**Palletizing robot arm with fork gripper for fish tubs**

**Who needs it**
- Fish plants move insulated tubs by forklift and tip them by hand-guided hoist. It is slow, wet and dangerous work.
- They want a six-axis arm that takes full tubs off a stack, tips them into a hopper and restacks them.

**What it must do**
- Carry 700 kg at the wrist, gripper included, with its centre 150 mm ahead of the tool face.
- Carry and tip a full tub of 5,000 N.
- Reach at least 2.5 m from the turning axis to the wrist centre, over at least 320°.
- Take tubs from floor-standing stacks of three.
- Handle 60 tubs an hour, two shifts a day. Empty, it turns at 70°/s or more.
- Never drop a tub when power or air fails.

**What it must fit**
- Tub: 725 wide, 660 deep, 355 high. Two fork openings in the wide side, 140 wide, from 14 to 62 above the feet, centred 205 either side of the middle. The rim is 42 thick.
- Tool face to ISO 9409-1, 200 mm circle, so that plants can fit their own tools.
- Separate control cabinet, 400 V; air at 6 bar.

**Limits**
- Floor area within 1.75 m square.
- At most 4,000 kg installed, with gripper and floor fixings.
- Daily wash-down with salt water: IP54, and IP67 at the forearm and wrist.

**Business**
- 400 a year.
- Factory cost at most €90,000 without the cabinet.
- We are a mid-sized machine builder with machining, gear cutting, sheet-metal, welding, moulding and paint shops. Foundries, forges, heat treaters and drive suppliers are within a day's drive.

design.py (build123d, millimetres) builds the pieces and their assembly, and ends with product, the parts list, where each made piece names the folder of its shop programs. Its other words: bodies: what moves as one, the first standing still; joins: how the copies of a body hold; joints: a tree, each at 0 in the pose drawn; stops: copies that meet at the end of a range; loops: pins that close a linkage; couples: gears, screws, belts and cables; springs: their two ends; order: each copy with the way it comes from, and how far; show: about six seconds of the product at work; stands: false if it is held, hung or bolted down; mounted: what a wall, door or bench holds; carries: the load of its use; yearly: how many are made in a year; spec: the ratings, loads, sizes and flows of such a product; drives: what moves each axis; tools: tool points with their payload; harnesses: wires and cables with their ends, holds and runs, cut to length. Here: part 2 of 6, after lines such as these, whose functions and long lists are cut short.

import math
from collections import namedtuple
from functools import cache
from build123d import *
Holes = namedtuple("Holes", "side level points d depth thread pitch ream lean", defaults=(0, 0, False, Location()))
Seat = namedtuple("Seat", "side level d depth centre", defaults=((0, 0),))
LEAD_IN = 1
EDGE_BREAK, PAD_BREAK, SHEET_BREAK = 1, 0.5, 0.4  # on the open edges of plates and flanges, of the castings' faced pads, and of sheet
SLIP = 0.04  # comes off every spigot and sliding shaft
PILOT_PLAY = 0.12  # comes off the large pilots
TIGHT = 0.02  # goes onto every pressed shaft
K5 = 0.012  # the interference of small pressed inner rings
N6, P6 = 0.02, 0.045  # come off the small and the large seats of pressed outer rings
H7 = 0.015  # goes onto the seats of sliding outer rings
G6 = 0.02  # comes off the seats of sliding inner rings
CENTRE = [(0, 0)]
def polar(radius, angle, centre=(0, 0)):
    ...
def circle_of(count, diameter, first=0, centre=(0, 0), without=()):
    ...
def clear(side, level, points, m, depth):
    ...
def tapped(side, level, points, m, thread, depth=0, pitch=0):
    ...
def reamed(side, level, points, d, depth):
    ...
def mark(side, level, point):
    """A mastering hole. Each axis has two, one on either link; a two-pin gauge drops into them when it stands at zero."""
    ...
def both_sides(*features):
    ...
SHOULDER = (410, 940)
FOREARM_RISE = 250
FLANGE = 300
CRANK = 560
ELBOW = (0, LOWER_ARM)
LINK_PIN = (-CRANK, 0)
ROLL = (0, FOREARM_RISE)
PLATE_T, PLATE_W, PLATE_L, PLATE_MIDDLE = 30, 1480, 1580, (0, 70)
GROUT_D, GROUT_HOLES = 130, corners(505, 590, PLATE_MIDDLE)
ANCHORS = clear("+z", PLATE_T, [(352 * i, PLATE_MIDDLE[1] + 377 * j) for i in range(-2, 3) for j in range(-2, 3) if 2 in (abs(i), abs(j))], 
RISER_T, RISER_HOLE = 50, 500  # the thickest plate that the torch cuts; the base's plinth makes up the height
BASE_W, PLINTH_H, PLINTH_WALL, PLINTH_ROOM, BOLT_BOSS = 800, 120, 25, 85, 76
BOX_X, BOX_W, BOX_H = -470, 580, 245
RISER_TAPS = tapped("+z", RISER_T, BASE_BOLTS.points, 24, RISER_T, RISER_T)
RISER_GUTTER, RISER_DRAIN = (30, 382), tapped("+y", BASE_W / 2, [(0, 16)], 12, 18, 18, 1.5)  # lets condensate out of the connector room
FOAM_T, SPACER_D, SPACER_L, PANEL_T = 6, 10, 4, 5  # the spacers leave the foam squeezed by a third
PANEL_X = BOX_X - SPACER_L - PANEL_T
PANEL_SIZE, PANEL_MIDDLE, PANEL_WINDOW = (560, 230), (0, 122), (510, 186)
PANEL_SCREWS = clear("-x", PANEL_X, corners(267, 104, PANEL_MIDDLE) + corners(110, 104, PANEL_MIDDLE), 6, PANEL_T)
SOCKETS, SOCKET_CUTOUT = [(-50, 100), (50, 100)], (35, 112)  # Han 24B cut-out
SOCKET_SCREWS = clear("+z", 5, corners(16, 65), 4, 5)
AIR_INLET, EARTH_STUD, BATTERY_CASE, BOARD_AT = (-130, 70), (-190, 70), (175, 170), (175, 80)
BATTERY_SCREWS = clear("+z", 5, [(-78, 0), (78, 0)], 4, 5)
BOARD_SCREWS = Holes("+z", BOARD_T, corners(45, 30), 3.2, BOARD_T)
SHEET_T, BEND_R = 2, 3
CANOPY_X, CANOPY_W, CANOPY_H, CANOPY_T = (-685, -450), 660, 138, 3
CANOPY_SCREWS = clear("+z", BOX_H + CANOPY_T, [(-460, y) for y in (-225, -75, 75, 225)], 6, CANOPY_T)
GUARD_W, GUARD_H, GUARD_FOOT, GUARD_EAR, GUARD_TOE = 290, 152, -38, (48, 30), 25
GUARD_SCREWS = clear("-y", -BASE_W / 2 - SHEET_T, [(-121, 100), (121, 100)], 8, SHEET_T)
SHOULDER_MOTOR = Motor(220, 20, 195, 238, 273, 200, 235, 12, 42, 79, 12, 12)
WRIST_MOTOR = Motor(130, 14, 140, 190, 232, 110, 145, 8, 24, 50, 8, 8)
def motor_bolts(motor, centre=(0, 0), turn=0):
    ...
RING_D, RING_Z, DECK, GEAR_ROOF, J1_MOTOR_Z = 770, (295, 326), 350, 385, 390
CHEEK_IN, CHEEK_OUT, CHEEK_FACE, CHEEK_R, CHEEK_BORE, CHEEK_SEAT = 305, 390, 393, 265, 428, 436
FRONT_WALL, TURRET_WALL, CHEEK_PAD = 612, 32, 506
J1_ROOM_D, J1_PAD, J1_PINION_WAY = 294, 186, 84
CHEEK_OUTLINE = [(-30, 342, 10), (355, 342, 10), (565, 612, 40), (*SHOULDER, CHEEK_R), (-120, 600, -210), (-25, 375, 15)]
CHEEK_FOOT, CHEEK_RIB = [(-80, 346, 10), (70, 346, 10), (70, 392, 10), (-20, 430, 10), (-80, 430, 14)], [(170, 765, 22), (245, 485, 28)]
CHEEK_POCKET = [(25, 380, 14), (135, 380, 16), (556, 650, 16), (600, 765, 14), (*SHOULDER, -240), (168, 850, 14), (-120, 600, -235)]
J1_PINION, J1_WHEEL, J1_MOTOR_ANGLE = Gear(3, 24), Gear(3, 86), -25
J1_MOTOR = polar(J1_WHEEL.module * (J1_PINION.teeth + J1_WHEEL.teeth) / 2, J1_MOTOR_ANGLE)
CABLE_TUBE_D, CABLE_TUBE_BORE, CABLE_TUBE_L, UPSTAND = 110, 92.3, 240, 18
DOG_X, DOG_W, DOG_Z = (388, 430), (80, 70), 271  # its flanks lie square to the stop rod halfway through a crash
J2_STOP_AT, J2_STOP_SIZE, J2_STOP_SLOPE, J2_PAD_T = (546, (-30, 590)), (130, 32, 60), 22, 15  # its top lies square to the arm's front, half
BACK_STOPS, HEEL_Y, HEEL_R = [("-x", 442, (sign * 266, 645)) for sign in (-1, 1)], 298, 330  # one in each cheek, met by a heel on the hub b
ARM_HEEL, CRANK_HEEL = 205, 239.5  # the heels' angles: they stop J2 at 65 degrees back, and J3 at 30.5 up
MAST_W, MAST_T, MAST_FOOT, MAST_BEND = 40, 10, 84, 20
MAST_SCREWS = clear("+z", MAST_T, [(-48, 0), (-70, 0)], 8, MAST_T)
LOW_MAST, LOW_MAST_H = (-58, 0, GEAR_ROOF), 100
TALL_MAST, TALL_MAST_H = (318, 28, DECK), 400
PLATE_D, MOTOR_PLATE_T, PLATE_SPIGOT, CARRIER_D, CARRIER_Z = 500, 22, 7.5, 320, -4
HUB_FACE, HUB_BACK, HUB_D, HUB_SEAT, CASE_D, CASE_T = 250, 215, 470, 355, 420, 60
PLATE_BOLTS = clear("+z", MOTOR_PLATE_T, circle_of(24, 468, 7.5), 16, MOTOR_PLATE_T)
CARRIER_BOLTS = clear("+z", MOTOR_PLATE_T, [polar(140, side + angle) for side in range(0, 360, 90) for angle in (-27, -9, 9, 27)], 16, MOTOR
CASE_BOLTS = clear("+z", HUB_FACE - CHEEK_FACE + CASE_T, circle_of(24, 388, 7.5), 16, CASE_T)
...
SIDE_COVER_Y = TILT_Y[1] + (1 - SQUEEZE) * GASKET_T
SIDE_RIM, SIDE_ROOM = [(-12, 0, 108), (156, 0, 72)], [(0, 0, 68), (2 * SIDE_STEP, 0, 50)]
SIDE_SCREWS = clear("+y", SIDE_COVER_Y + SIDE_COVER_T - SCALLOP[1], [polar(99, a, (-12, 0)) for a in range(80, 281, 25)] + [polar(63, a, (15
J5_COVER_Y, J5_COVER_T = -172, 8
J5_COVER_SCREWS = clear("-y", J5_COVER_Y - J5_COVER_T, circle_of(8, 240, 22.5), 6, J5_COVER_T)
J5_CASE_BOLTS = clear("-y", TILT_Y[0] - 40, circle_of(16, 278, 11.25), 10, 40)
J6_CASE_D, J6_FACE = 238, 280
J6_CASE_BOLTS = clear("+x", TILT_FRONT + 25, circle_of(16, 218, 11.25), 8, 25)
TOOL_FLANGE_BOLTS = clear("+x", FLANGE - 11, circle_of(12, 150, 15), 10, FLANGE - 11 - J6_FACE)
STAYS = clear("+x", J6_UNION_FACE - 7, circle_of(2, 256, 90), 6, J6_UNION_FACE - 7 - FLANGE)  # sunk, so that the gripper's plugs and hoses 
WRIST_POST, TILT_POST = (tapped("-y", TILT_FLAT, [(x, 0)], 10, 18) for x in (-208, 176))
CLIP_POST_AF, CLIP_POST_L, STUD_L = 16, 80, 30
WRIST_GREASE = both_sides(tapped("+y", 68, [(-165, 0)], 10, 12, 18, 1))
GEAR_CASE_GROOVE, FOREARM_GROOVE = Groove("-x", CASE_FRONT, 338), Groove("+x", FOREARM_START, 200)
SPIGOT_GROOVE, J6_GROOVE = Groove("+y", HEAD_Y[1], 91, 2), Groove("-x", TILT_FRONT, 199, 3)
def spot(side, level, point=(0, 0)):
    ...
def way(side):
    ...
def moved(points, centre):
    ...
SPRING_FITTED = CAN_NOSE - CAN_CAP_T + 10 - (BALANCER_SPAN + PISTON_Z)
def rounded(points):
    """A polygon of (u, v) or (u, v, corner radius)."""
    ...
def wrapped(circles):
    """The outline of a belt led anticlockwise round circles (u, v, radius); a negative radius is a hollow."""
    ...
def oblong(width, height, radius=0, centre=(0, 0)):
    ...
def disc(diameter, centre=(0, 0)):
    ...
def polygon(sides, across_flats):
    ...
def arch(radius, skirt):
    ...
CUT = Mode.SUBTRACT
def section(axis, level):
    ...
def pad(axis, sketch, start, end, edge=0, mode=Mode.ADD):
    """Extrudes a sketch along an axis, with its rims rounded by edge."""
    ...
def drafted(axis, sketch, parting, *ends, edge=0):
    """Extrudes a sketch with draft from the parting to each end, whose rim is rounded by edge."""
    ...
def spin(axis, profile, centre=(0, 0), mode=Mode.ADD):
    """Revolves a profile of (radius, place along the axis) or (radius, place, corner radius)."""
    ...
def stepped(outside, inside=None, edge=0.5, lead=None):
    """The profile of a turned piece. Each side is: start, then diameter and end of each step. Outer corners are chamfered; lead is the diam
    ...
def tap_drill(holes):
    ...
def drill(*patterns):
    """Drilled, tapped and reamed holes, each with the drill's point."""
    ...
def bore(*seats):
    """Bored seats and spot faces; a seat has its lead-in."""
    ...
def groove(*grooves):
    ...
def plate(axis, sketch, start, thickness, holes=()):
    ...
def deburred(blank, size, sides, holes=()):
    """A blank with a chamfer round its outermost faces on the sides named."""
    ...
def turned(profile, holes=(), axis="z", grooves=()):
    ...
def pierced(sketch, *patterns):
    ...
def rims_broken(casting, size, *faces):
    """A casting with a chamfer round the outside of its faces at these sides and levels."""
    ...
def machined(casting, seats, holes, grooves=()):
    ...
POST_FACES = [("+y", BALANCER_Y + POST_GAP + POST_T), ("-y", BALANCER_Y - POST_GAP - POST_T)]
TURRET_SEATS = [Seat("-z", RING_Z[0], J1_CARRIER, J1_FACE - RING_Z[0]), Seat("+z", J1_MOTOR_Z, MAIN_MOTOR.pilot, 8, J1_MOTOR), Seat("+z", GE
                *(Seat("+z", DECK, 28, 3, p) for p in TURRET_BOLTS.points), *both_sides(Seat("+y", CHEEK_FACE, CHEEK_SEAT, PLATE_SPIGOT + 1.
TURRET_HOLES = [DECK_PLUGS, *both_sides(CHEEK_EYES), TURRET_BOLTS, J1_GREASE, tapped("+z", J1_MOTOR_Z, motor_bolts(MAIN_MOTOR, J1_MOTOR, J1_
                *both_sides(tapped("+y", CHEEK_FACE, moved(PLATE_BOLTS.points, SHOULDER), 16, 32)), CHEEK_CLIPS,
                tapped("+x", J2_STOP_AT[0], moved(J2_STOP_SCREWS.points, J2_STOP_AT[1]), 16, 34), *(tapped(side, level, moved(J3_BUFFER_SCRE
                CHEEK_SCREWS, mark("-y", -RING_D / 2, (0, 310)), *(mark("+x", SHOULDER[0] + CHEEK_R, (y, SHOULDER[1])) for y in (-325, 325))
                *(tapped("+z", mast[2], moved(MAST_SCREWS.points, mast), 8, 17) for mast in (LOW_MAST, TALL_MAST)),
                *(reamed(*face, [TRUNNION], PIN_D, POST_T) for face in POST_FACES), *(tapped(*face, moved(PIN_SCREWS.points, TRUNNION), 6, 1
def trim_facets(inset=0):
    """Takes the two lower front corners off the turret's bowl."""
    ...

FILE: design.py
@cache
def turret_casting():
    with BuildPart() as room:
        pad("y", rounded([(-100, DECK), (335, DECK), (600, 660), (-100, 660)]), -CHEEK_IN, CHEEK_IN)
        trim_facets(TURRET_WALL)
        fillet(room.edges().filter_by(lambda e: e.center().X > -99 and e.center().Z < 659), 12)
    with BuildPart() as turret:
        pad("y", wrapped(CHEEK_OUTLINE), -CHEEK_OUT, CHEEK_OUT, edge=9)
        trim_facets()
        split(bisect_by=Plane.XY.offset(SHOULDER[1] + CHEEK_R - 5), keep=Keep.BOTTOM)  # flats that it stands on for milling
        add(room.part, mode=CUT)
        pad("x", oblong(2 * CHEEK_IN, 700, 25, (0, FRONT_WALL + 350)), -100, 800, mode=CUT)  # between the cheeks
        pad("y", rounded([(385, 365), (416, 372, 8), (530, 500, 8), (500, 500)]), -125, 165, edge=6)  # raised panel
        (wall, (y, z)), (width, height, depth) = J2_STOP_AT, J2_STOP_SIZE
        pad("y", rounded([(492, 505), (520, 505), (wall + depth, z - height, 8), (wall + depth, z), (wall, z + height), (492, z + height, 10)]), y - width / 2 - 2, y + width / 2 + 2)  # seat of the J2 stop
        pad("x", oblong(width + 4, 3 * height, centre=(y, z + height)), wall, wall + 2 * depth, mode=CUT)
        spin("z", [(0, RING_Z[0]), (RING_D / 2, RING_Z[0], 5), (RING_D / 2, RING_Z[1], 8), (352, RING_Z[1], 5), (350, DECK, 8), (0, DECK)])
        pad("z", oblong(44, 170, 10, (386, 0)), RING_Z[0] + 1, RING_Z[1] - 2, edge=5)
        pad("z", rounded([(DOG_X[k], sign * DOG_W[k] / 2, 6) for k, sign in ((0, -1), (1, -1), (1, 1), (0, 1))]), DOG_Z, RING_Z[1] - 4, edge=2)  # dog of the J1 stop
        spin("z", [(0, DECK - 5), (182, DECK - 5), (172, GEAR_ROOF, 12), (0, GEAR_ROOF)])  # roof of the gear room
        with Locations(Pos(*J1_MOTOR) * Rot(0, 0, J1_MOTOR_ANGLE)):
            pad("z", oblong(J1_PAD, J1_PAD, 16), DECK - 5, J1_MOTOR_Z)
        spin("z", [(0, RING_Z[0]), (J1_ROOM_D / 2, RING_Z[0]), (J1_ROOM_D / 2 - 2, DECK + 2, 6), (0, DECK + 2)], mode=CUT)
        pad("z", disc(J1_PINION_WAY, J1_MOTOR), RING_Z[0], J1_MOTOR_Z, mode=CUT)
        for sign in (1, -1):
            pad("y", disc(CHEEK_PAD, SHOULDER), sign * (CHEEK_OUT - 5), sign * CHEEK_FACE)
            pad("y", rounded(CHEEK_FOOT), sign * (CHEEK_OUT - 34), sign * (CHEEK_FACE - 0.5), edge=2)
            pad("y", wrapped(CHEEK_RIB), sign * (CHEEK_OUT - 5), sign * (CHEEK_FACE - 0.5), edge=2)
            pad("y", wrapped(CHEEK_POCKET), sign * (CHEEK_IN - 12), sign * (CHEEK_IN + 44), edge=10, mode=CUT)
        for sign, (_, x, (y, z)) in zip((-1, 1), BACK_STOPS):  # seats of the back stops, rooted in the pockets' floors
            pad("y", rounded([(x, z - 40, 4), (x + 105, z - 40, 8), (x + 105, z - 5, 20), (x + 45, z + 40, 20), (x, z + 40, 4)]), sign * (CHEEK_IN + 47), y - sign * 35)
        pad("y", disc(CHEEK_BORE, SHOULDER), -CHEEK_FACE, CHEEK_FACE, mode=CUT)
        for (side, level), foot in zip(POST_FACES, ((-310, -190), (-150, -40))):  # balancer posts
            pad("y", wrapped([(foot[0], 325, 12), (foot[1], 325, 12), (*TRUNNION, 45)]), level, level - way(side).Y * POST_T, edge=6)
    return turret.part


def make_turret():
    return machined(turret_casting(), TURRET_SEATS, TURRET_HOLES)


# ---- Lower arm
LUG_FACE, CLEVIS_T = BALANCER_Y + 34, 78
EAR_EYES = Holes("+y", EAR_OUT, [(120, 920), (-70, 920)], 10.2, EAR_OUT - EAR_IN)
HUB_DRAINS = Holes("-y", -HUB_FACE + 3, [polar(225, -60), polar(225, -120)], 9, HUB_FACE - 3 - HUB_BACK)
HUB_TAPS = tapped("+y", HUB_FACE, CASE_BOLTS.points, 16, 34, 40)
SHIM_SEAT, CUP_SEAT = STUB_SEAT - SHIM_T, Seat("+y", CUP_Y[1], NU2214[1] - P6, NU2214[2] + ELBOW_SEAL[2] + 2)
CUP_GREASE = tapped("-y", CUP_Y[0], [(0, -30)], 10, 13, 13, 1)
ARM_SEATS = [Seat("-y", -HUB_FACE, HUB_SEAT, 9), CUP_SEAT, *both_sides(Seat("+y", EAR_FACE, STUB_FLANGE[0] + 10, EAR_FACE - SHIM_SEAT, ELBOW), Seat("+y", SHIM_SEAT, STUB_D, SHIM_SEAT - EAR_IN, ELBOW))]
ARM_HOLES = [*both_sides(EAR_EYES), HUB_DRAINS, both_sides(HUB_TAPS)[1],
             *both_sides(tapped("+y", SHIM_SEAT, moved(STUB_BOLTS.points, ELBOW), 12, 28), tapped("+y", EAR_FACE, moved(ELBOW_COVER_SCREWS.points, ELBOW), 6, 12)),
             reamed("+y", LUG_FACE, [LUG], PIN_D, CLEVIS_T), tapped("+y", LUG_FACE, moved(PIN_SCREWS.points, LUG), 6, 12),
             *(tapped(side, level, moved(J3_BUFFER_SCREWS.points, centre), 12, 22) for side, level, centre in (FOLD_STOP, STRETCH_STOP)), mark("+x", HUB_D / 2, (-231, 0)), CUP_GREASE]


ARM_SADDLES = [Pos(spot("y", HARNESS_Y, ARM_BARS[0])), Pos(spot("y", 0, ARM_BARS[1]))]
ELBOW_SADDLE, SADDLE_L = Pos(spot("y", 0, CABLE_BAR)) * Rot(0, 125, 0), 50


def tie_saddle(place):
    """A finger on a cross bar, along which the harness is tied."""
    with Locations(place):
        pad("z", oblong(BAR_D - 4, 16, 5), 0, SADDLE_L)


def heel(angle, sign):
    """The horn on the right or left hub that meets a back buffer."""
    outline = Rot(0, 0, angle) * rounded([(150, 0), (150, -94), (205, -129, 4), (HEEL_R - 4, -50, 25), (HEEL_R, 0, 3)])
    pad("y", outline - disc(HUB_D - 30), sign * (HUB_BACK + 2), sign * (HUB_FACE - 5))
    pad("y", outline - disc(HUB_D - 10), sign * (HUB_FACE - 5), sign * HEEL_Y)


def arm_row(z):
    """The arm's section at a height: straight between the rows, and blended where they meet."""
    sizes = list(ARM_ROWS[0][1:])
    slopes = [[(q - p) / (b[0] - a[0]) for p, q in zip(a[1:], b[1:])] for a, b in zip(ARM_ROWS, ARM_ROWS[1:])]
    for k, (row, slope) in enumerate(zip(ARM_ROWS, slopes)):
        past = z - row[0]
        run = past if k == 0 or past > ARM_BLEND else max(past + ARM_BLEND, 0) ** 2 / (4 * ARM_BLEND)
        sizes = [size + (s - (slopes[k - 1][i] if k else 0)) * run for i, (size, s) in enumerate(zip(sizes, slope))]
    return sizes


def stop_swell(z):
    return (STOP_WALL - ARM_WALL) * max(1 - ((z - STOP_WALL_Z) / STOP_WALL_RUN) ** 2, 0) ** 2


def arm_body(start, end, wall=0, count=26):
    sections = []
    for k in range(count):
        z = start + (end - start) * k / (count - 1)
        back, front, right, left, deep, wide = arm_row(z)
        back, front, right, left = back + wall, front - wall, right + wall, left - wall
        if wall:
            front -= stop_swell(z)
        outline = [(back, right), (front - deep, right), (front, right + wide), (front, left - wide), (front - deep, left), (back, left)]
        sections.append(section("z", z) * rounded([(*p, ARM_EDGE - wall / 2) for p in outline]))
    loft(sections)


def arm_hollows(wall=0):
    """The recess, notch and scoop that let the forearm fold down, and the channel that lets it stretch."""
    pad("y", rounded([(150 - wall, 810 - wall), (230 + wall / 4, 810 - wall), (340, 862 - wall), (340, 910), (150 - wall, 910)]), -165 - wall, 165 + wall, mode=CUT)
    pad("y", rounded([(-200, 465 - wall), (CHANNEL_FLOOR + wall, 465 - wall, 25), (CHANNEL_FLOOR + wall, 634 - wall / 4), (37 + wall, 920), (-200, 920)]), CHANNEL_Y[0] - wall, CHANNEL_Y[1] + wall, mode=CUT)
    pad("y", rounded([(332 - wall, RECESS_Z - wall, 10), (450, RECESS_Z - wall), (450, 900), (268 - wall, 900)]), -RECESS_W / 2 - wall, RECESS_W / 2 + wall, edge=8, mode=CUT)
    with Locations(Pos(SCOOP_AT, 0, RECESS_Z) * Rot(0, -SCOOP_LEAN, 0)):
        pad("z", disc(SCOOP_D + 2 * wall), -400, 40, mode=CUT)


@cache
def arm_casting():
    bottom, top = ARM_ROWS[0][0], ARM_ROWS[-1][0]
    with BuildPart() as room:
        arm_body(bottom - 5, top - 48, ARM_WALL)
        arm_hollows(ARM_WALL)
    with BuildPart() as arm:
        arm_body(bottom, top)
        arm_hollows()
        with BuildPart():  # the fork
            for sign in (1, -1):
                pad("y", wrapped(SIDE_OUTLINE), sign * (EAR_OUT - 24), sign * (EAR_OUT - 1), edge=8)
                pad("y", wrapped(EAR_OUTLINE), sign * EAR_IN, sign * EAR_OUT, edge=10)
                pad("y", (wrapped(EAR_POCKET) - disc(EAR_BOSS, ELBOW)).face(), sign * (EAR_IN - 12), sign * (EAR_IN + 50), edge=10, mode=CUT)
                pad("y", disc(EAR_PAD, ELBOW), sign * (EAR_OUT - 5), sign * EAR_FACE)
            pad("y", oblong(160, 85, 8, (160, 72)), 120, 157, edge=4)  # equipment pad
        add(room.part, mode=CUT)
        with BuildPart():  # bosses and hubs
            pad("y", rounded([(292, 635), (FOLD_STOP[1], 635, 5), (FOLD_STOP[1], 715, 20), (288, 805, 5), (272, 805)]), -44, 44, edge=4)  # buffer rib
            pad("x", oblong(76, 76, 12, STRETCH_STOP[2]), CHANNEL_FLOOR + 5, CHANNEL_FLOOR + 36)  # buffer boss
            pad("y", wrapped([(0, 0, CUP_D / 2 + 2), (190, 40, 20), (20, 130, 40)]), 124, CUP_Y[1] - 4, edge=6)
            spin("y", [(0, CUP_Y[0]), (CUP_D / 2, CUP_Y[0], 12), (CUP_D / 2, CUP_Y[1]), (54, CUP_Y[1]), (54, CUP_Y[0] + 13, 2), (0, CUP_Y[0] + 13)])
            r = HUB_D / 2
            spin("y", [(HUB_OPENING / 2, -HUB_FACE), (CASE_D / 2, -HUB_FACE), (CASE_D / 2, 3 - HUB_FACE), (r, 3 - HUB_FACE, 3), (r, -HUB_BACK, 4), (172, -HUB_BACK, 12), (140, -100, 25), (0, -100), (0, -122), (118, -122, 15), (140, -205, 8), (HUB_OPENING / 2, -225)])
            pad("y", wrapped([(*LUG, 40), (-118, -70, 16), (-132, 30, 16)]), LUG_FACE - CLEVIS_T, LUG_FACE, edge=5)  # balancer clevis
            heel(ARM_HEEL, -1)
        with BuildPart(mode=CUT):  # openings
            pad("x", oblong(56, 50, 6, (0, 788)), 299, FOLD_STOP[1])
            pad("y", disc(108), CUP_Y[0] + 20, CUP_Y[1])
            pad("y", (disc(560) - disc(330)) & oblong(300, 600, centre=(-150, 0)), BALANCER_Y - CLEVIS_GAP / 2, BALANCER_Y + CLEVIS_GAP / 2)
            pad("y", disc(ARM_PORT_D, ARM_PORT), -EAR_FACE, EAR_FACE)
            pad("z", oblong(150, 165, 45, (50, -28)), top - 70, top + 5)  # cable way at the fork
            pad("x", oblong(110, 260, 30, (HARNESS_Y, 20)), -120, -30)  # cable way at the shoulder
            for sign in (1, -1):
                y, z, width, height = SLING_SLOT
                pad("x", oblong(width, height, 12, (sign * y, z)), 185, 300)
        with BuildPart():  # cross bars
            pad("y", disc(BAR_D, ARM_BARS[0]), HARNESS_Y - 25, 142, edge=4)
            pad("y", disc(BAR_D, ARM_BARS[1]), -290, 290)
            for saddle in ARM_SADDLES:
                tie_saddle(saddle)
    return arm.part


def make_lower_arm():
    return machined(arm_casting(), ARM_SEATS, ARM_HOLES)


# ---- Crank, weights and link
CRANK_SEATS = [Seat("+y", HUB_FACE, HUB_SEAT, 9), Seat("+y", CRANK_PIN_FACE, LINK_PIN_D, PIN_BOSS_T, LINK_PIN), Seat("+y", CRANK_PIN_SEAT, STUB_D, CRANK_PIN_SEAT - CRANK_BACK - 4),
               *(Seat("+y", CRANK_OUT, 36, 2, p) for p in WEIGHT_BOLTS.points), *(Seat("-y", CRANK_IN, 34, WEDGE_BOLTS.level - CRANK_IN, p) for p in WEDGE_BOLTS.points)]
CRANK_HOLES = [CRANK_EYES, HUB_TAPS, WEIGHT_BOLTS, WEDGE_BOLTS, tapped("+y", CRANK_PIN_FACE, moved(LINK_PIN_SCREWS.points, LINK_PIN), 10, 21), tapped("+y", CRANK_PIN_SEAT, STUB_BOLTS.points, 12, 28),
               mark("+x", HUB_D / 2, (231, 0))]


@cache
def crank_casting():
    with BuildPart() as crank:
        r = HUB_D / 2
        spin("y", [(0, HUB_FACE), (CASE_D / 2, HUB_FACE), (CASE_D / 2, HUB_FACE - 3), (r, HUB_FACE - 3, 3), (r, HUB_BACK, 4), (176, HUB_BACK, 8), (168, CRANK_BACK, 12), (58, CRANK_BACK), (55, CRANK_BACK + 4), (0, CRANK_BACK + 4)])
        pad("y", rounded([(-60, -150, 10), (-60, 150, 10), (-318, 112, 25), (-318, -112, 25)]), 192, HUB_FACE - 5, edge=8)  # web
        pad("y", oblong(48, 196, 15, (-308, 0)), 215, CRANK_IN + 15, edge=8)  # crank's offset
        heel(CRANK_HEEL, 1)
        pad("y", rounded(CRANK_OUTLINE), CRANK_IN, CRANK_OUT, edge=6)
        pad("y", disc(CRANK_BOSS, LINK_PIN), CRANK_IN + 10, CRANK_PIN_FACE)
        pad("y", rounded(WEDGE_PAD), CRANK_OUT - 5, WEDGE_FACE)
        pad("y", oblong(*BRIDGE_SIZE, 15, BRIDGE_AT), WEIGHT_FACE, CRANK_IN + 5)
        spin("y", [(0, CRANK_PIN_SEAT), (92, CRANK_PIN_SEAT), (95, CRANK_PIN_SEAT - 8), (CRANK_OPENING / 2, CRANK_PIN_SEAT - 8, 5), (CRANK_OPENING / 2, HUB_FACE), (0, HUB_FACE)], mode=CUT)
    return crank.part


def make_crank():
    crank = rims_broken(crank_casting(), PAD_BREAK, ("+y", HUB_FACE), ("+y", CRANK_PIN_FACE), ("+y", WEDGE_FACE), ("-y", WEIGHT_FACE))
    return machined(crank, CRANK_SEATS, CRANK_HOLES)


WEIGHT_HOLES = [WEIGHT_EYES, Holes("+y", WEIGHT_Y[1], WEIGHT_EYES.points, tap_drill(WEIGHT_EYES), WEIGHT_Y[1] - WEIGHT_PARTING), tapped("+y", WEIGHT_FACE, WEIGHT_BOLTS.points, 20, 45)]
WEDGE_HOLES = [tapped("-y", WEDGE_FACE, WEDGE_BOLTS.points, 20, 35)]


@cache
def weight_casting():
    with BuildPart() as weight:
        drafted("y", rounded(WEIGHT_OUTLINE), WEIGHT_PARTING, *WEIGHT_Y, edge=12)
        drafted("y", rounded(WEIGHT_BULGE), WEIGHT_Y[0] + 20, WEIGHT_BACK, edge=12)
        drafted("y", oblong(*BRIDGE_SIZE, 15, BRIDGE_AT), WEIGHT_Y[1] - 20, WEIGHT_FACE)  # passes under the link
    return weight.part


def make_counterweight():
    return machined(weight_casting(), [], WEIGHT_HOLES)


@cache
def wedge_casting():
    with BuildPart() as wedge:
        drafted("y", rounded(WEDGE_OUTLINE), WEDGE_FACE, WEDGE_OUT, edge=8)
        pad("z", rounded([(-660, WEDGE_FACE + 12), (-660, WEDGE_OUT + 10), (-975, WEDGE_OUT + 10)]), 0, 300, mode=CUT)
    return wedge.part


def make_wedge_weight():
    return machined(wedge_casting(), [], WEDGE_HOLES)


LINK_ENDS = [((0, 0), "+y", "-y"), (ELBOW, "-y", "+y")]  # eye, seal side, cap side
LINK_SEATS = [Seat(side, way(side).Y * EYE_HALF, B32012[1] - P6, depth, eye) for eye, *sides in LINK_ENDS for side, depth in zip(sides, (SEAL_SIDE, CAP_SIDE))]
LINK_HOLES = [LINK_EYES, *(tapped(cap, way(cap).Y * EYE_HALF, moved(CAP_SCREWS.points, eye), 6, 14) for eye, _, cap in LINK_ENDS)]


@cache
def link_casting():
    with BuildPart() as link:
        drafted("y", rounded(LINK_OUTLINE), 0, -LINK_HALF, LINK_HALF, edge=8)
        for eye, *_ in LINK_ENDS:
            spin("y", [(0, -EYE_HALF), (EYE_D / 2 - 1, -EYE_HALF), (EYE_D / 2 + 1, 0), (EYE_D / 2 - 1, EYE_HALF), (0, EYE_HALF)], eye)
            pad("y", disc(EYE_BORE, eye), -EYE_HALF, EYE_HALF, mode=CUT)
    return link.part


def make_link():
    return machined(rims_broken(link_casting(), PAD_BREAK, ("+y", EYE_HALF), ("-y", -EYE_HALF)), LINK_SEATS, LINK_HOLES)


# ---- Elbow housing and forearm
TAIL_Y = (TAIL_PIN_FACE + 3, TAIL_PIN_FACE + PIN_BOSS_T - 1)
JAW_EYES = tapped("+y", JAW_OUT, [(150, 45), (150, 85)], 12, 24, JAW_OUT - JAW_IN)
TAIL_EYES = tapped("+y", TAIL_Y[1], [(-140, -40), (-140, 30), (-250, -40), (-250, 30), (-420, 0)], 12, 24, TAIL_Y[1] - TAIL_Y[0])
HOUSING_SEATS = [Seat("+x", CASE_FRONT, GEAR_COVER_SEAT, COVER_SPIGOT + 1, ROLL), Seat("+x", CASE_FLOOR, B6006[1] + H7, B6006[2], ROLL), Seat("+x", FLOOR_BEARING_X, 48, 2, ROLL),
                 *(Seat("-x", MOTOR_X, WRIST_MOTOR.pilot, 7, p) for p in WRIST_MOTORS.values()),
                 *both_sides(Seat("+y", JAW_FACE, B32016[1] - P6, PIVOT_DEPTH)), Seat("-y", TAIL_PIN_FACE, LINK_PIN_D, PIN_BOSS_T, LINK_PIN)]
END_CAP_SEATS = both_sides(Seat("+y", JAW_FACE - PIVOT_DEPTH, END_CAP[0], END_CAP[1] + 3))
LUG_TAPS = tapped("+x", CASE_FRONT - 6, [polar(GEAR_CASE_R + 16, a, ROLL) for a in (28, 50)], 12, 24, 69)
WRIST_MOTOR_TAPS = tapped("-x", MOTOR_X, [bolt for p in WRIST_MOTORS.values() for bolt in motor_bolts(WRIST_MOTOR, p).points], 8, 14, 17)
RIM_TAPS = tapped("+x", CASE_FRONT, moved(GEAR_COVER_BOLTS.points, ROLL), 12, 28)

HOUSING_HOLES = [TAIL_EYES, *both_sides(JAW_EYES), GEAR_CASE_PORTS, GEAR_CASE_DRAINS, LUG_TAPS, RIM_TAPS, WRIST_MOTOR_TAPS, HOUSING_CLIP,
                 tapped("-y", TAIL_PIN_FACE, moved(LINK_PIN_SCREWS.points, LINK_PIN), 10, 21), reamed("+x", CASE_FRONT, moved(GEAR_COVER_DOWEL, ROLL), 12 - N6, DOWEL_DEPTH),
                 *(tapped(holes.side, holes.level - math.copysign(SHEET_T, holes.level), holes.points, 6, 12)._replace(lean=holes.lean) for holes in ELBOW_HOOD_SCREWS)]


@cache
def housing_casting():
    with BuildPart() as housing:
        pad("x", wrapped(moved(GEAR_CASE_OUTLINE, ROLL)), ELBOW_HOOD_X[1] + 2, CASE_FRONT)
        fillet(housing.faces().sort_by(Axis.X)[0].edges(), 12)
        pad("x", Pos(*ROLL) * arch(ELBOW_HOOD_R - SHEET_T, 165), MOTOR_X + 4, 225)  # step for the hood
        for level in (HOUSING_CLIP.level, GEAR_CASE_R + 11):  # equipment pads
            pad("y", oblong(76, 100, 10, HOUSING_CLIP.points[0]), level, math.copysign(GEAR_CASE_R - 12, level))
        pad("y", oblong(24, 60, 3, (-CRANK - EYE_D / 2 + 11, 0)), TAIL_PIN_FACE + 5, TAIL_PIN_FACE + PIN_BOSS_T - 3)  # foot for milling
        for p in CASE_LUGS:
            pad("x", disc(64, p), LUG_TAPS.level - LUG_TAPS.depth, LUG_TAPS.level, edge=6)
        for sign in (1, -1):
            pad("y", wrapped(JAW_OUTLINE), sign * JAW_IN, sign * JAW_OUT, edge=8)
            pad("y", wrapped(JAW_RIB), sign * JAW_RIB_IN, sign * (JAW_OUT - 1), edge=6)
            pad("y", disc(JAW_PAD), sign * (JAW_OUT - 5), sign * JAW_FACE)
            pad("y", wrapped(JAW_POCKET), sign * (JAW_IN - 12), sign * (JAW_OUT - 30), edge=9, mode=CUT)
        pad("y", rounded(JAW_GUSSET), *GUSSET_Y, edge=5)
        pad("y", wrapped(TAIL_OUTLINE), *TAIL_Y, edge=8)
        for sign in (1, -1):
            pad("y", wrapped([(x, sign * z, r) for x, z, r in TAIL_RIB]), TAIL_RIB_IN, TAIL_Y[0] + 20, edge=8)
        pad("y", disc(EYE_D, LINK_PIN), TAIL_PIN_FACE, TAIL_PIN_FACE + PIN_BOSS_T)
        pad("y", disc(BAR_D, CABLE_BAR), -20, TAIL_Y[0] + 12, edge=4)
        tie_saddle(ELBOW_SADDLE)
        for p in WRIST_MOTORS.values():
            pad("x", oblong(WRIST_MOTOR.square, WRIST_MOTOR.square, 14, p), MOTOR_X, MOTOR_X + 6)
        spin("x", [(0, CASE_FLOOR), (CASE_BOSS / 2, CASE_FLOOR), (CASE_BOSS / 2 + 4, CASE_FLOOR - 4), (GEAR_ROOM_D / 2 - 2, CASE_FLOOR - 4, 6), (GEAR_ROOM_D / 2, CASE_FRONT), (0, CASE_FRONT)], ROLL, mode=CUT)
        for p in WRIST_MOTORS.values():
            pad("x", disc(WRIST_PINION_WAY, p), MOTOR_X, CASE_FLOOR, mode=CUT)
        pad("y", disc(JAW_BORE), -JAW_FACE, JAW_FACE, mode=CUT)
    return housing.part


def make_elbow_housing():
    housing = rims_broken(housing_casting(), PAD_BREAK, ("+x", CASE_FRONT), ("-y", TAIL_PIN_FACE), ("+y", JAW_FACE), ("-y", -JAW_FACE))
    return machined(housing, HOUSING_SEATS + END_CAP_SEATS, HOUSING_HOLES)


FOREARM_SEATS = [Seat("-x", FOREARM_START, FOREARM_SEAT, COVER_SPIGOT + 1), Seat("+x", FOREARM_END, J4_SEAT, J4_CASE_X[0] - J4_CASE_BACK + 2)]
FOREARM_HOLES = [RIB_VENTS, FOREARM_BOLTS, tapped("+x", FOREARM_END, J4_CASE_BOLTS.points, 12, 24), FOREARM_CLIPS, FOREARM_TAPS, mark("+y", BELL_D / 2, (FOREARM_END - 15, 0))]


def faced_back(flange, land, level):
    return [(flange / 2, level), (land / 2, level), (land / 2, level + LAND_STEP)]


@cache
def forearm_casting():
    r, (flange, thick) = TUBE_D / 2, FOREARM_FLANGE
    front, back = RIB_VENTS.level, RIB_VENTS.level - RIB_VENTS.depth
    with BuildPart() as forearm:
        spin("x", [(r - TUBE_WALL, FOREARM_START), (flange / 2, FOREARM_START), *faced_back(flange, FOREARM_LAND, FOREARM_START + thick), (r + 6, FOREARM_START + thick + LAND_STEP, 16), (r, 470, 200), (r, 720, 80),
                   (BELL_D / 2, 808, 30), (BELL_D / 2, FOREARM_END), (BELL_BORE / 2, FOREARM_END), (BELL_BORE / 2, 780, 20), (r - TUBE_WALL, 728, 80),
                   (r - TUBE_WALL, front, 6), (RIB_BORE / 2, front, 4), (RIB_BORE / 2, back, 4), (r - TUBE_WALL, back, 6)])
        for p in FOREARM_CLIPS.points:
            pad("y", disc(26, p), FOREARM_CLIPS.level, -r + 8)
    return forearm.part


def make_forearm():
    forearm = rims_broken(forearm_casting(), EDGE_BREAK, ("-x", FOREARM_START), FOREARM_BOLTS[:2], ("+x", FOREARM_END))
    return machined(forearm, FOREARM_SEATS, FOREARM_HOLES)


# ---- Wrist
WRIST_SEATS = [Seat("-x", WRIST_BACK, FLANGE_PILOT, 6), Seat("-x", WRIST_BACK + 6, CARTRIDGE_D, CARTRIDGE_FIT - 6), Seat("-y", HEAD_Y[0], HEAD_PILOT, 6), Seat("+y", HEAD_Y[1], SPIGOT_NOSE, HEAD_Y[1] - HEAD_ROOM[1])]
WRIST_HOLES = [WRIST_BOLTS, Holes("-x", WRIST_BACK, UNION_PORTS, STALK_D + 1, WRIST_BOLTS.depth), tapped("-y", HEAD_Y[0], J5_CARRIER_BOLTS.points, 12, 27), tapped("+y", HEAD_Y[1], SPIGOT_SCREWS.points, 6, 12), WRIST_POST, *WRIST_GREASE,
               mark("+y", 86, (-290, 0)), mark("+z", HEAD_D / 2, (0, 50))]


@cache
def wrist_casting():
    with BuildPart() as wrist:
        spin("x", [(0, WRIST_BACK), (FLANGE_D / 2, WRIST_BACK), *faced_back(FLANGE_D, WRIST_LAND, WRIST_BOLTS.level), (86, WRIST_BOLTS.level + LAND_STEP, 2), (84, -255, 40), (NECK_D / 2, -205, 60), (NECK_D / 2, -20), (0, -20)])
        r = HEAD_D / 2
        spin("y", [(0, HEAD_Y[0]), (r - 2, HEAD_Y[0]), (r, HEAD_Y[0] + 12), (r, HEAD_Y[1] - 4, 10), (HEAD_PAD / 2 + 2, HEAD_Y[1] - 4), (HEAD_PAD / 2, HEAD_Y[1]), (0, HEAD_Y[1])])
        pad("y", disc(30, WRIST_POST.points[0]), WRIST_POST.level, -55)
        pad("y", disc(26, WRIST_GREASE[0].points[0]), *(port.level for port in WRIST_GREASE))
        pad("x", disc(NECK_BORE), WRIST_BACK + CARTRIDGE_FIT, 0, mode=CUT)
        pad("y", disc(HEAD_ROOM[0]), HEAD_Y[0], HEAD_ROOM[1], mode=CUT)
    return wrist.part


def make_wrist_body():
    return machined(rims_broken(wrist_casting(), EDGE_BREAK, ("-x", WRIST_BACK), WRIST_BOLTS[:2]), WRIST_SEATS, WRIST_HOLES, [SPIGOT_GROOVE])


IDLER, LAST_GEAR = (SIDE_STEP, 0), (2 * SIDE_STEP, 0)
TILT_SEATS = [Seat("-y", TILT_Y[0], J5_SEAT, TILT_GAP[0] - TILT_Y[0]), Seat("+y", SIDE_FLOOR, B6820[1] - N6, SIDE_FLOOR - TILT_GAP[1]), Seat("+y", SIDE_FLOOR, HOLDER_D + 1, SIDE_FLOOR - HOLDER_Y[0], LAST_GEAR),
              Seat("+y", HOLDER_Y[0], SPIGOT_NOSE, 56, LAST_GEAR), Seat("+y", SIDE_FLOOR, COLLAR_D + 1, SIDE_FLOOR - IDLER_SEAT, IDLER), Seat("+x", TILT_FRONT, J6_SEAT, 22)]
TILT_GREASE = [tapped(side, way(side).Z * (TILT_R + 2), [(185, 0)], 10, 12, 80, 1) for side in ("+z", "-z")]
SIDE_GREASE = [tapped("+z", 111, [(-14, 111)], 10, 10, 48, 1), tapped("-z", -80, [(146, 111)], 10, 10, 32, 1)]  # at the two ends of the side gears' room
J5_OPEN_TAPS = tapped("-y", TILT_Y[0], [p for p in J5_CASE_BOLTS.points if abs(p[1]) > SIDE_RIM[0][2]], 10, 23, TILT_GAP[0] - TILT_Y[0])
TILT_HOLES = [J5_OPEN_TAPS, tapped("-y", TILT_Y[0], [p for p in J5_CASE_BOLTS.points if p not in J5_OPEN_TAPS.points], 10, 23),
              tapped("+y", TILT_Y[1], SIDE_SCREWS.points, 6, 13), tapped("+x", TILT_FRONT, J6_CASE_BOLTS.points, 8, 18),
              reamed("+y", IDLER_SEAT, [IDLER], IDLER_SHANK[0], IDLER_SEAT - TILT_GAP[1]), tapped("+x", TILT_FRONT, STAYS.points, 6, 12), TILT_POST, *TILT_GREASE, *SIDE_GREASE,
              tapped("+y", HOLDER_Y[0], moved(HOLDER_SCREWS.points, LAST_GEAR), 5, 12), mark("+z", SIDE_RIM[0][2], (0, 88)), mark("-y", TILT_FLAT, (200, 0))]


@cache
def tilt_casting():
    with BuildPart() as tilt:
        spin("x", [(0, 108), (38, 108, 15), (TILT_R, 162, 20), (TILT_R, TILT_FRONT), (0, TILT_FRONT)])
        split(bisect_by=section("y", TILT_FLAT), keep=Keep.BOTTOM)  # flat that it stands on for milling
        pad("y", wrapped([(0, 0, J5_CASE_D / 2 + 1), (160, 0, 66)]), TILT_Y[0] + 4, TILT_GAP[0], edge=4)
        pad("z", disc(24, (0, -88)), -J5_CASE_D / 2 - 7, -J5_SEAT / 2 - 10)  # boss on the ring
        pad("y", disc(HOLDER_D + 6, LAST_GEAR), 30, TILT_GAP[1] + 5)  # boss for the bearing holder
        pad("y", disc(J5_CASE_D - 2), TILT_Y[0], TILT_Y[0] + 12)
        pad("y", wrapped(SIDE_RIM), TILT_GAP[1], TILT_Y[1])
        for p, grease in zip(STAYS.points, TILT_GREASE):
            pad("x", disc(22, p), 205, TILT_FRONT)
            pad("z", disc(26, grease.points[0]), grease.level * 0.9, grease.level)
        for grease in SIDE_GREASE:
            pad("z", disc(22, grease.points[0]), grease.level * 0.85, grease.level)
        pad("y", wrapped(SIDE_ROOM), SIDE_FLOOR, TILT_Y[1], mode=CUT)
        spin("x", [(0, 122), (40, 122, 5), (TILT_ROOM / 2, 132, 5), (TILT_ROOM / 2, TILT_FRONT), (0, TILT_FRONT)], mode=CUT)
    return tilt.part


def make_tilt_housing():
    return machined(tilt_casting(), TILT_SEATS, TILT_HOLES)


# ---- Plates
def floor_plate_blank():
    return oblong(PLATE_W, PLATE_L, 20, PLATE_MIDDLE) - [disc(GROUT_D, p) for p in GROUT_HOLES]


def make_floor_plate():
    return deburred(plate("z", floor_plate_blank(), 0, PLATE_T), EDGE_BREAK, ["+z"], [ANCHORS])


def riser_blank():
    return oblong(BASE_W, BASE_W, 30) - disc(RISER_HOLE) - oblong(*RISER_GUTTER, 6, (0, RISER_GUTTER[1] / 2))


def make_riser():
    return plate("z", riser_blank(), 0, RISER_T, [RISER_TAPS, RISER_DRAIN])


MOTOR_PLATE_SEATS = [Seat("-z", -PLATE_SPIGOT, CARRIER_D, CARRIER_Z + PLATE_SPIGOT), Seat("-z", CARRIER_Z, SHOULDER_MOTOR.pilot + SLIP, MOTOR_PLATE_T - CARRIER_Z)]
PLATE_JACKS = tapped("+z", MOTOR_PLATE_T, circle_of(4, 370, 45), 10, MOTOR_PLATE_T + PLATE_SPIGOT, MOTOR_PLATE_T + PLATE_SPIGOT)  # lifting threads
MOTOR_PLATE_HOLES = [PLATE_BOLTS, CARRIER_BOLTS, PLATE_PORTS, PLATE_PORT_WAY, tapped("+z", MOTOR_PLATE_T, motor_bolts(SHOULDER_MOTOR).points, 12, 18, 21), tapped("+z", MOTOR_PLATE_T, HOOD_SCREWS.points, 8, MOTOR_PLATE_T, MOTOR_PLATE_T)]


def make_motor_plate():
    with BuildPart() as motor_plate:
        r = (CHEEK_SEAT - PILOT_PLAY) / 2
        spin("z", [(0, -PLATE_SPIGOT), (r - LEAD_IN, -PLATE_SPIGOT), (r, LEAD_IN - PLATE_SPIGOT), (r, 0), (PLATE_D / 2, 0), (PLATE_D / 2, MOTOR_PLATE_T), (0, MOTOR_PLATE_T)])
        chamfer(motor_plate.edges().filter_by(GeomType.CIRCLE).group_by(SortBy.RADIUS)[-1], EDGE_BREAK)
        bore(*MOTOR_PLATE_SEATS)
        drill(PLATE_JACKS, *MOTOR_PLATE_HOLES)
    return motor_plate.part


GEAR_COVER_X, GEAR_COVER_BORE = (CASE_FRONT - COVER_SPIGOT, FOREARM_START + COVER_SPIGOT), 84
GEAR_COVER_SEATS = [Seat("-x", GEAR_COVER_X[0], B6012[1] + H7, J4_BEARING_X + B6012[2] + SHIM_T - GEAR_COVER_X[0]),  # its shim sets the end float of the three wheels
                    *(Seat("-x", PINION_BEARING_X, HK40[1] - N6, HK40[2], (WRIST_MOTORS[axis][0], WRIST_MOTORS[axis][1] - FOREARM_RISE)) for axis in ("J4", "J5"))]
GEAR_COVER_PLUGS = tapped("+x", GEAR_COVER_X[1], circle_of(4, 150, 45), 10, 13, GEAR_COVER_X[1] - GEAR_COVER_X[0])  # hold it for milling, and are then plugged
GEAR_COVER_HOLES = [GEAR_COVER_BOLTS, tapped("+x", FOREARM_START, FOREARM_BOLTS.points, 12, 25)]


def gear_cover_blank():
    return wrapped(GEAR_CASE_OUTLINE) - disc(GEAR_COVER_BORE)


def dowel_slot(wider=0):
    (y, z), = GEAR_COVER_DOWEL
    ends = (polar(math.hypot(y, z) + sign * (DOWEL_SLOT[0] - DOWEL_SLOT[1]) / 2, math.degrees(math.atan2(z, y))) for sign in (1, -1))
    return wrapped([(*end, DOWEL_SLOT[1] / 2 + wider) for end in ends])


def make_gear_cover():
    with BuildPart() as cover:
        pad("x", wrapped(GEAR_CASE_OUTLINE), CASE_FRONT, FOREARM_START)
        chamfer(cover.faces().filter_by(Plane.YZ).edges(), EDGE_BREAK)
        spin("x", stepped((GEAR_COVER_X[0], GEAR_COVER_SEAT - SLIP, CASE_FRONT + 10, FOREARM_SEAT - PILOT_PLAY, GEAR_COVER_X[1]), edge=LEAD_IN))
        pad("x", disc(GEAR_COVER_BORE), *GEAR_COVER_X, mode=CUT)
        pad("x", dowel_slot(), CASE_FRONT, CASE_FRONT + DOWEL_DEPTH, mode=CUT)
        extrude(section("x", CASE_FRONT) * dowel_slot(LEAD_IN), amount=LEAD_IN, taper=45, mode=CUT)
        bore(*GEAR_COVER_SEATS)
        groove(GEAR_CASE_GROOVE, FOREARM_GROOVE)
        drill(GEAR_COVER_PLUGS, *GEAR_COVER_HOLES)
    return cover.part


# ---- Sheet metal
PANEL_TAPS = [tapped("-x", PANEL_X, points, m, PANEL_T, PANEL_T) for points, m in (([p for socket in SOCKETS for p in moved(SOCKET_SCREWS.points, socket)] + moved(BATTERY_SCREWS.points, BATTERY_CASE), 4),
                                                                                  (moved(BOARD_SCREWS.points, BOARD_AT), 3), ([EARTH_STUD], 5))]


def panel_blank():
    return pierced(oblong(*PANEL_SIZE, 8, PANEL_MIDDLE), PANEL_SCREWS) - [*(oblong(*SOCKET_CUTOUT, 2, p) for p in SOCKETS), disc(14.5, AIR_INLET), disc(24, BATTERY_CASE)]


def make_connector_panel():
    return plate("x", panel_blank(), PANEL_X, PANEL_T, PANEL_TAPS)


def panel_gasket_blank():
    return pierced(oblong(*PANEL_SIZE, 8, PANEL_MIDDLE), PANEL_SCREWS._replace(d=SPACER_D + 0.5)) - oblong(*PANEL_WINDOW, 20, PANEL_MIDDLE)


def make_panel_gasket():
    return plate("x", panel_gasket_blank(), BOX_X - FOAM_T, FOAM_T)


def angle_section(leg_u, leg_v, thickness, radius):
    """A bent L with its outer corner at the origin."""
    u, v = math.copysign(thickness, leg_u), math.copysign(thickness, leg_v)
    return rounded([(0, 0, radius + thickness), (leg_u, 0), (leg_u, v), (u, v, radius), (u, leg_v), (0, leg_v)])


HOOD_RIMS = ["+x", "-x", "-z"]  # both ends, and the hems of the skirts


def canopy_shell():
    with BuildPart() as canopy:
        for sign in (1, -1):
            pad("x", Pos(sign * CANOPY_W / 2, BOX_H + CANOPY_T) * angle_section(-sign * CANOPY_W / 2, -CANOPY_H, CANOPY_T, BEND_R), *CANOPY_X)
    return canopy.part


def make_canopy():
    return deburred(canopy_shell(), SHEET_BREAK, HOOD_RIMS, [CANOPY_SCREWS])


def guard_notch():
    return oblong(GUARD_W - 2 * GUARD_EAR[0], 2 * GUARD_EAR[1], 3, (0, GUARD_FOOT + GUARD_H))


def make_guard():
    with BuildPart() as guard:
        pad("x", Pos(-BASE_W / 2, GUARD_FOOT) * angle_section(-GUARD_TOE, GUARD_H, SHEET_T, BEND_R), -GUARD_W / 2, GUARD_W / 2)
        pad("y", guard_notch(), GUARD_SCREWS.level, -BASE_W / 2, mode=CUT)
        drill(GUARD_SCREWS)
    return guard.part


def mast(height):
    with BuildPart() as strip:
        pad("y", angle_section(-MAST_FOOT, height, MAST_T, MAST_BEND), -MAST_W / 2, MAST_W / 2)
        drill(MAST_SCREWS)
    return strip.part


def make_low_mast():
    return mast(LOW_MAST_H)


def make_tall_mast():
    return mast(TALL_MAST_H)


def rolled_hood():
    return plate("z", arch(HOOD_R, HOOD_SKIRT) - arch(HOOD_R - SHEET_T, HOOD_SKIRT), 0, HOOD_L)


def make_hood_shell():
    return deburred(rolled_hood(), SHEET_BREAK, ["-y"])


def hood_end_blank():
    return arch(HOOD_R, HOOD_SKIRT)


def make_hood_end():
    return deburred(plate("z", hood_end_blank(), 0, SHEET_T), SHEET_BREAK, ["+z", "-z"])


def hood_flange_blank():
    ears = [wrapped([(0.85 * u, 0.85 * v, 16), (u, v, 14)]) for u, v in HOOD_SCREWS.points]
    return pierced(arch(HOOD_R + 3, HOOD_SKIRT) + ears - arch(HOOD_R - 18, HOOD_SKIRT), HOOD_SCREWS)


def make_hood_flange():
    return deburred(plate("z", hood_flange_blank(), 0, HOOD_FLANGE_T), SHEET_BREAK, ["+z", "-z"])


def elbow_hood_shell():
    shell = Pos(*ROLL) * (arch(ELBOW_HOOD_R, ELBOW_HOOD_SKIRT) - arch(ELBOW_HOOD_R - SHEET_T, ELBOW_HOOD_SKIRT))
    return plate("x", shell, ELBOW_HOOD_X[0], ELBOW_HOOD_X[1] - ELBOW_HOOD_X[0])


def make_elbow_hood():
    return deburred(elbow_hood_shell(), SHEET_BREAK, HOOD_RIMS, [*(holes._replace(depth=2 * SHEET_T) for holes in ELBOW_HOOD_SCREWS), CLEAT_SCREWS])


def cleat_blank():
    return pierced(oblong(*CLEAT_SIZE, 6, CLEAT_AT), CLEAT_SCREWS)


def make_hood_cleat():
    return plate("y", cleat_blank(), ELBOW_HOOD_R, CLEAT_T)


def elbow_cover_blank():
    return pierced(disc(ELBOW_COVER_D), ELBOW_COVER_SCREWS)


def make_elbow_cover():
    return deburred(plate("z", disc(ELBOW_COVER_D), 0, ELBOW_COVER_T), SHEET_BREAK, ["+z", "-z"], [ELBOW_COVER_SCREWS])


def elbow_shim_blank():
    return pierced(disc(STUB_FLANGE[0]) - disc(STUB_D + 1), STUB_BOLTS)


def make_elbow_shim():
    return plate("z", elbow_shim_blank(), 0, SHIM_T)


def side_cover_blank():
    return pierced(wrapped(SIDE_RIM), SIDE_SCREWS)


SCALLOPS = [Seat("+y", SIDE_COVER_Y + SIDE_COVER_T, *SCALLOP, p) for p in SIDE_SCREWS.points]


def make_side_cover():
    return machined(deburred(plate("y", wrapped(SIDE_RIM), SIDE_COVER_Y, SIDE_COVER_T), EDGE_BREAK, ["+y"]), SCALLOPS, [SIDE_SCREWS])


def make_j5_cover():
    return plate("y", disc(J5_SEAT), J5_COVER_SCREWS.level, J5_COVER_T, [J5_COVER_SCREWS])


def side_gasket_blank():
    return side_cover_blank() - wrapped(SIDE_ROOM)


def make_side_gasket():
    return plate("y", side_gasket_blank(), TILT_Y[1], GASKET_T)


# ---- Turned pieces: outside and inside as start, then diameter and end of each step
STUB_SHOULDER = STUB_SEAT - (JAW_FACE - PIVOT_DEPTH + B32016[2])
CRANK_SHOULDER = CRANK_PIN_SEAT - (CUP_SEAT.level - CUP_SEAT.depth + NU2214[2])
# An elbow pin slides in its cone, which the preload clamps, and draws out of it for a change of shim. The crank's pin gets its plain inner ring on the bench, and carries it through the seal.
ELBOW_PIN, CRANK_PIN = ((-STUB_FLANGE[1], STUB_FLANGE[0], 0, STUB_D - SLIP, shoulder, size[0] + fit, shoulder + size[2]) for shoulder, size, fit in ((STUB_SHOULDER, B32016, -G6), (CRANK_SHOULDER, NU2214, TIGHT)))
STUB_HOLES = [STUB_BOLTS._replace(level=0), tapped("-z", -STUB_FLANGE[1], CENTRE, 16, 24)]  # with a thread for the puller
ELBOW_GREASE = [tapped("-z", -STUB_FLANGE[1], [(25, 0)], 10, 12, 100, 1), Holes("+z", ELBOW_PIN[-1], [(25, 0)], 5, 36)]  # behind the bearing; old grease leaves under the seal's lip
PIN_SHOULDER = PIN_BOSS_T + LINK_GAP + SEAL_SIDE - B32012[2]
NUT_Z = PIN_BOSS_T + LINK_GAP + 2 * EYE_HALF - CAP_SIDE + B32012[2]
LINK_PIN_STEPS = (-LINK_PIN_FLANGE[1], LINK_PIN_FLANGE[0], 0, LINK_PIN_D - SLIP, PIN_SHOULDER, B32012[0] + TIGHT, NUT_Z - 3, NUT_THREAD, NUT_Z + 13)
ELBOW_LEAD, CRANK_LEAD, LINK_LEAD = (STUB_LEAD_D, STUB_SHOULDER), (STUB_LEAD_D, CRANK_SHOULDER), (LINK_LEAD_D, PIN_SHOULDER)
THREAD_RELIEF = (NUT_THREAD - 3, NUT_Z - 3, NUT_Z + 1)
LINK_CAP = (-3, B32012[1] - PILOT_PLAY, 0, CAP_D, CAP_T, 100, CAP_H), (-3, 86, CAP_ROOM, 0, CAP_H)
BALANCER_PIN = (-PIN_L, PIN_D - SLIP, 0, PIN_HEAD[0], PIN_HEAD[1])
SPRING_SEAT, BUSH_Z = 10 - CAN_CAP_T, (-10, 15)
CAN_CAP = (SPRING_SEAT, CAN_BORE - 0.5, 0, CAN_D, 10, 70, BUSH_Z[1] + WIPER[2]), (SPRING_SEAT, ROD_D + 2, BUSH_Z[0], ROD_BUSH_D - BUSH_GRIP, BUSH_Z[1], WIPER[1], BUSH_Z[1] + WIPER[2])
CAN_LID = (-5, CAN_D, 0, CAN_BORE - 0.5, LID_SPIGOT)
LID_JACKS = tapped("-z", CAN_LID[0], circle_of(2, 130, 45), 12, 24, 24, 1.5)  # two screws ISO 8676 M12x1.5x90 push the piston until the pins are free, 76 in at most; vent plugs then take their place

LID_JACK_WAYS = clear("+z", LID_SPIGOT, LID_JACKS.points, 12, LID_SPIGOT - CAN_LID[0] - LID_JACKS.thread)
PISTON = (-PISTON_T, CAN_BORE - 2 * LINER_T - 1, 0, SPRING_D - 2 * SPRING_WIRE - 4, 12), (-PISTON_T, 0, 0, ROD_D, 12)
PISTON_HOLE = clear("+z", 0, CENTRE, 20, PISTON_T)
BOSS = (CAN_D / 2 - BOSS_SUNK, BOSS_D, BOSS_FACE), (CAN_D / 2 - BOSS_SUNK, 36, BOSS_FACE)
BOSS_SEAT = Seat("+z", BOSS_FACE, BUSH_D - N6, EYE_W)
CAN_FLATS = [Seat(side, way(side).X * CAN_D / 2, BOSS_D + 0.4, BOSS_SUNK) for side in ("+x", "-x")]
CABLE_TUBE = (-CABLE_TUBE_L, ELBOW_SEAL[0], -33, CABLE_TUBE_D - PILOT_PLAY, 0, ELBOW_SEAL[0], UPSTAND), (-CABLE_TUBE_L, CABLE_TUBE_BORE, UPSTAND)
CARTRIDGE = ((CARTRIDGE_X[0], FLANGE_PILOT - SLIP, WRIST_BACK + 6, CARTRIDGE_D - SLIP, WRIST_BACK + CARTRIDGE_FIT, 88, CARTRIDGE_X[1]),
             (CARTRIDGE_X[0], B6008[1] + 4, QUILL_BEARING_X[0], B6008[1] + H7, QUILL_BEARING_X[0] + B6008[2], 60, QUILL_BEARING_X[1], B6008[1] + H7, CARTRIDGE_X[1]))
CROSS_SEATS = (SPIGOT_Y[0], B6204[1] + H7, CROSS_COLLAR[0], LAND_D, CROSS_COLLAR[1], B6204[1] + H7, SPIGOT_Y[1])  # the land takes the thrust both ways
SPIGOT = (SPIGOT_Y[0], SPIGOT_NOSE - SLIP, HEAD_Y[1], B6820[0] + K5, SUPPORT_Y + B6820[2], 106, SPIGOT_Y[1]), CROSS_SEATS
HOLDER = (SPIGOT_Y[0], SPIGOT_NOSE - SLIP, HOLDER_Y[0], HOLDER_D, HOLDER_Y[1], 60, SPIGOT_Y[1]), CROSS_SEATS
SPIGOT_SINKS = [Seat("+y", SPIGOT_Y[1], 11, SPIGOT_Y[1] - SPIGOT_SCREWS.level, p) for p in SPIGOT_SCREWS.points]
IDLER_PIN = (IDLER_SEAT - IDLER_SHANK[1], IDLER_SHANK[0] + TIGHT, IDLER_SEAT, COLLAR_D, IDLER_BEARING_Y, B6204[0] - H7, SIDE_WASHER_Y - 0.5)
IDLER_TAP = tapped("+z", IDLER_PIN[-1], CENTRE, 6, 14)
TOOL_FLANGE = (J6_FACE - 3, FLANGE_D, FLANGE), (J6_FACE - 3, 176, J6_FACE, 60, FLANGE - 7, FLANGE_PILOT, FLANGE)
TOOL_FLANGE_SINKS = [Seat("+x", FLANGE, 17.5, FLANGE - TOOL_FLANGE_BOLTS.level, p) for p in TOOL_FLANGE_BOLTS.points]
TOOL_FLANGE_HOLES = [TOOL_FLANGE_BOLTS, tapped("+x", FLANGE, FLANGE_BOLTS, 12, 23, 23), reamed("+x", FLANGE, FLANGE_DOWEL, 12, 23)]


def radial_holes(level, z, make):
    return [make(side, way(side).dot(Vector(1, 1, 0)) * level, [(0, z)]) for side in ("+x", "+y", "-x", "-y")]


LID_SCREWS = radial_holes(CAN_D / 2 - 1, CAN_LID_SCREWS, lambda *place: clear(*place, 16, CAN_WALL))
LID_FLATS = radial_holes(CAN_D / 2, CAN_LID_SCREWS, lambda side, level, points: Seat(side, level, 28, 1, *points))
LID_TAPS = radial_holes(CAN_BORE / 2, CAN_LID_SCREWS - CAN_TAIL, lambda *place: tapped(*place, 16, 26))


def make_elbow_pin():
    return turned(stepped(ELBOW_PIN, edge=LEAD_IN, lead=ELBOW_LEAD), STUB_HOLES + ELBOW_GREASE)


def make_crank_pin():
    return turned(stepped(CRANK_PIN, edge=LEAD_IN, lead=CRANK_LEAD), STUB_HOLES)


def make_link_pin():
    with BuildPart() as pin:
        spin("z", stepped(LINK_PIN_STEPS, lead=LINK_LEAD))
        pad("z", disc(NUT_THREAD) - disc(THREAD_RELIEF[0]), *THREAD_RELIEF[1:], mode=CUT)
        drill(LINK_PIN_SCREWS._replace(level=0))
    return pin.part


def make_link_cap():
    return turned(stepped(*LINK_CAP), [CAP_SCREWS, CAP_GREASE])


def make_balancer_pin():
    return turned(stepped(BALANCER_PIN), [PIN_SCREWS])


def make_can():
    with BuildPart() as can:
        pad("z", disc(CAN_D) - disc(CAN_BORE), CAN_TAIL, CAN_NOSE)
        bore(*CAN_FLATS, *LID_FLATS)
        drill(*LID_SCREWS)
    return can.part


def make_can_cap():
    return turned(stepped(*CAN_CAP))


def make_can_lid():
    return turned(stepped(CAN_LID), [LID_JACK_WAYS, LID_JACKS, *LID_TAPS])


LINER_RING = (CAN_BORE - 2 * LINER_T, CAN_BORE, 0, 4)  # rubber, to take the liner's growth when it warms
LINER_Z = (CAN_TAIL + LID_SPIGOT + LINER_RING[3], CAN_NOSE + SPRING_SEAT)


def make_can_liner():
    with BuildPart() as liner:
        wall = oblong(LINER_T, LINER_Z[1] - LINER_Z[0], centre=((CAN_BORE - LINER_T) / 2, sum(LINER_Z) / 2))
        revolve(Plane.XZ * wall, Axis.Z, 360 - LINER_SLIT)
    return liner.part


def make_trunnion_boss():
    with BuildPart() as boss:
        spin("z", stepped(*BOSS))
        bore(BOSS_SEAT)
    return boss.part


def make_piston():
    return turned(stepped(*PISTON), [PISTON_HOLE])


ROD_TAPS = [tapped("+z", 0, CENTRE, 24, 38, pitch=2), tapped("-z", -ROD_L, CENTRE, 20, 40)]


def make_balancer_rod():
    return plate("z", disc(ROD_GROUND), -ROD_L, ROD_L, ROD_TAPS)


def make_balancer_spring():
    return plate("z", disc(SPRING_D) - disc(SPRING_D - 2 * SPRING_WIRE), 0, SPRING_FITTED)


def make_cable_tube():
    return turned(stepped(*CABLE_TUBE, edge=1))


def make_cartridge():
    return turned(stepped(*CARTRIDGE), axis="x")


def make_support_spigot():
    return machined(turned(stepped(*SPIGOT), axis="y"), SPIGOT_SINKS, [SPIGOT_SCREWS])


def make_bearing_holder():
    return turned(stepped(*HOLDER), [HOLDER_SCREWS], "y")


def make_idler_pin():
    return turned(stepped(IDLER_PIN), [IDLER_TAP])


def make_tool_flange():
    return machined(turned(stepped(*TOOL_FLANGE), axis="x"), TOOL_FLANGE_SINKS, TOOL_FLANGE_HOLES)


CLIP_POST_TAPS = [tapped("-z", 0, CENTRE, 10, 18), tapped("+z", CLIP_POST_L, CENTRE, 6, 13)]


def make_clip_post():
    return plate("z", polygon(6, CLIP_POST_AF), 0, CLIP_POST_L, CLIP_POST_TAPS)
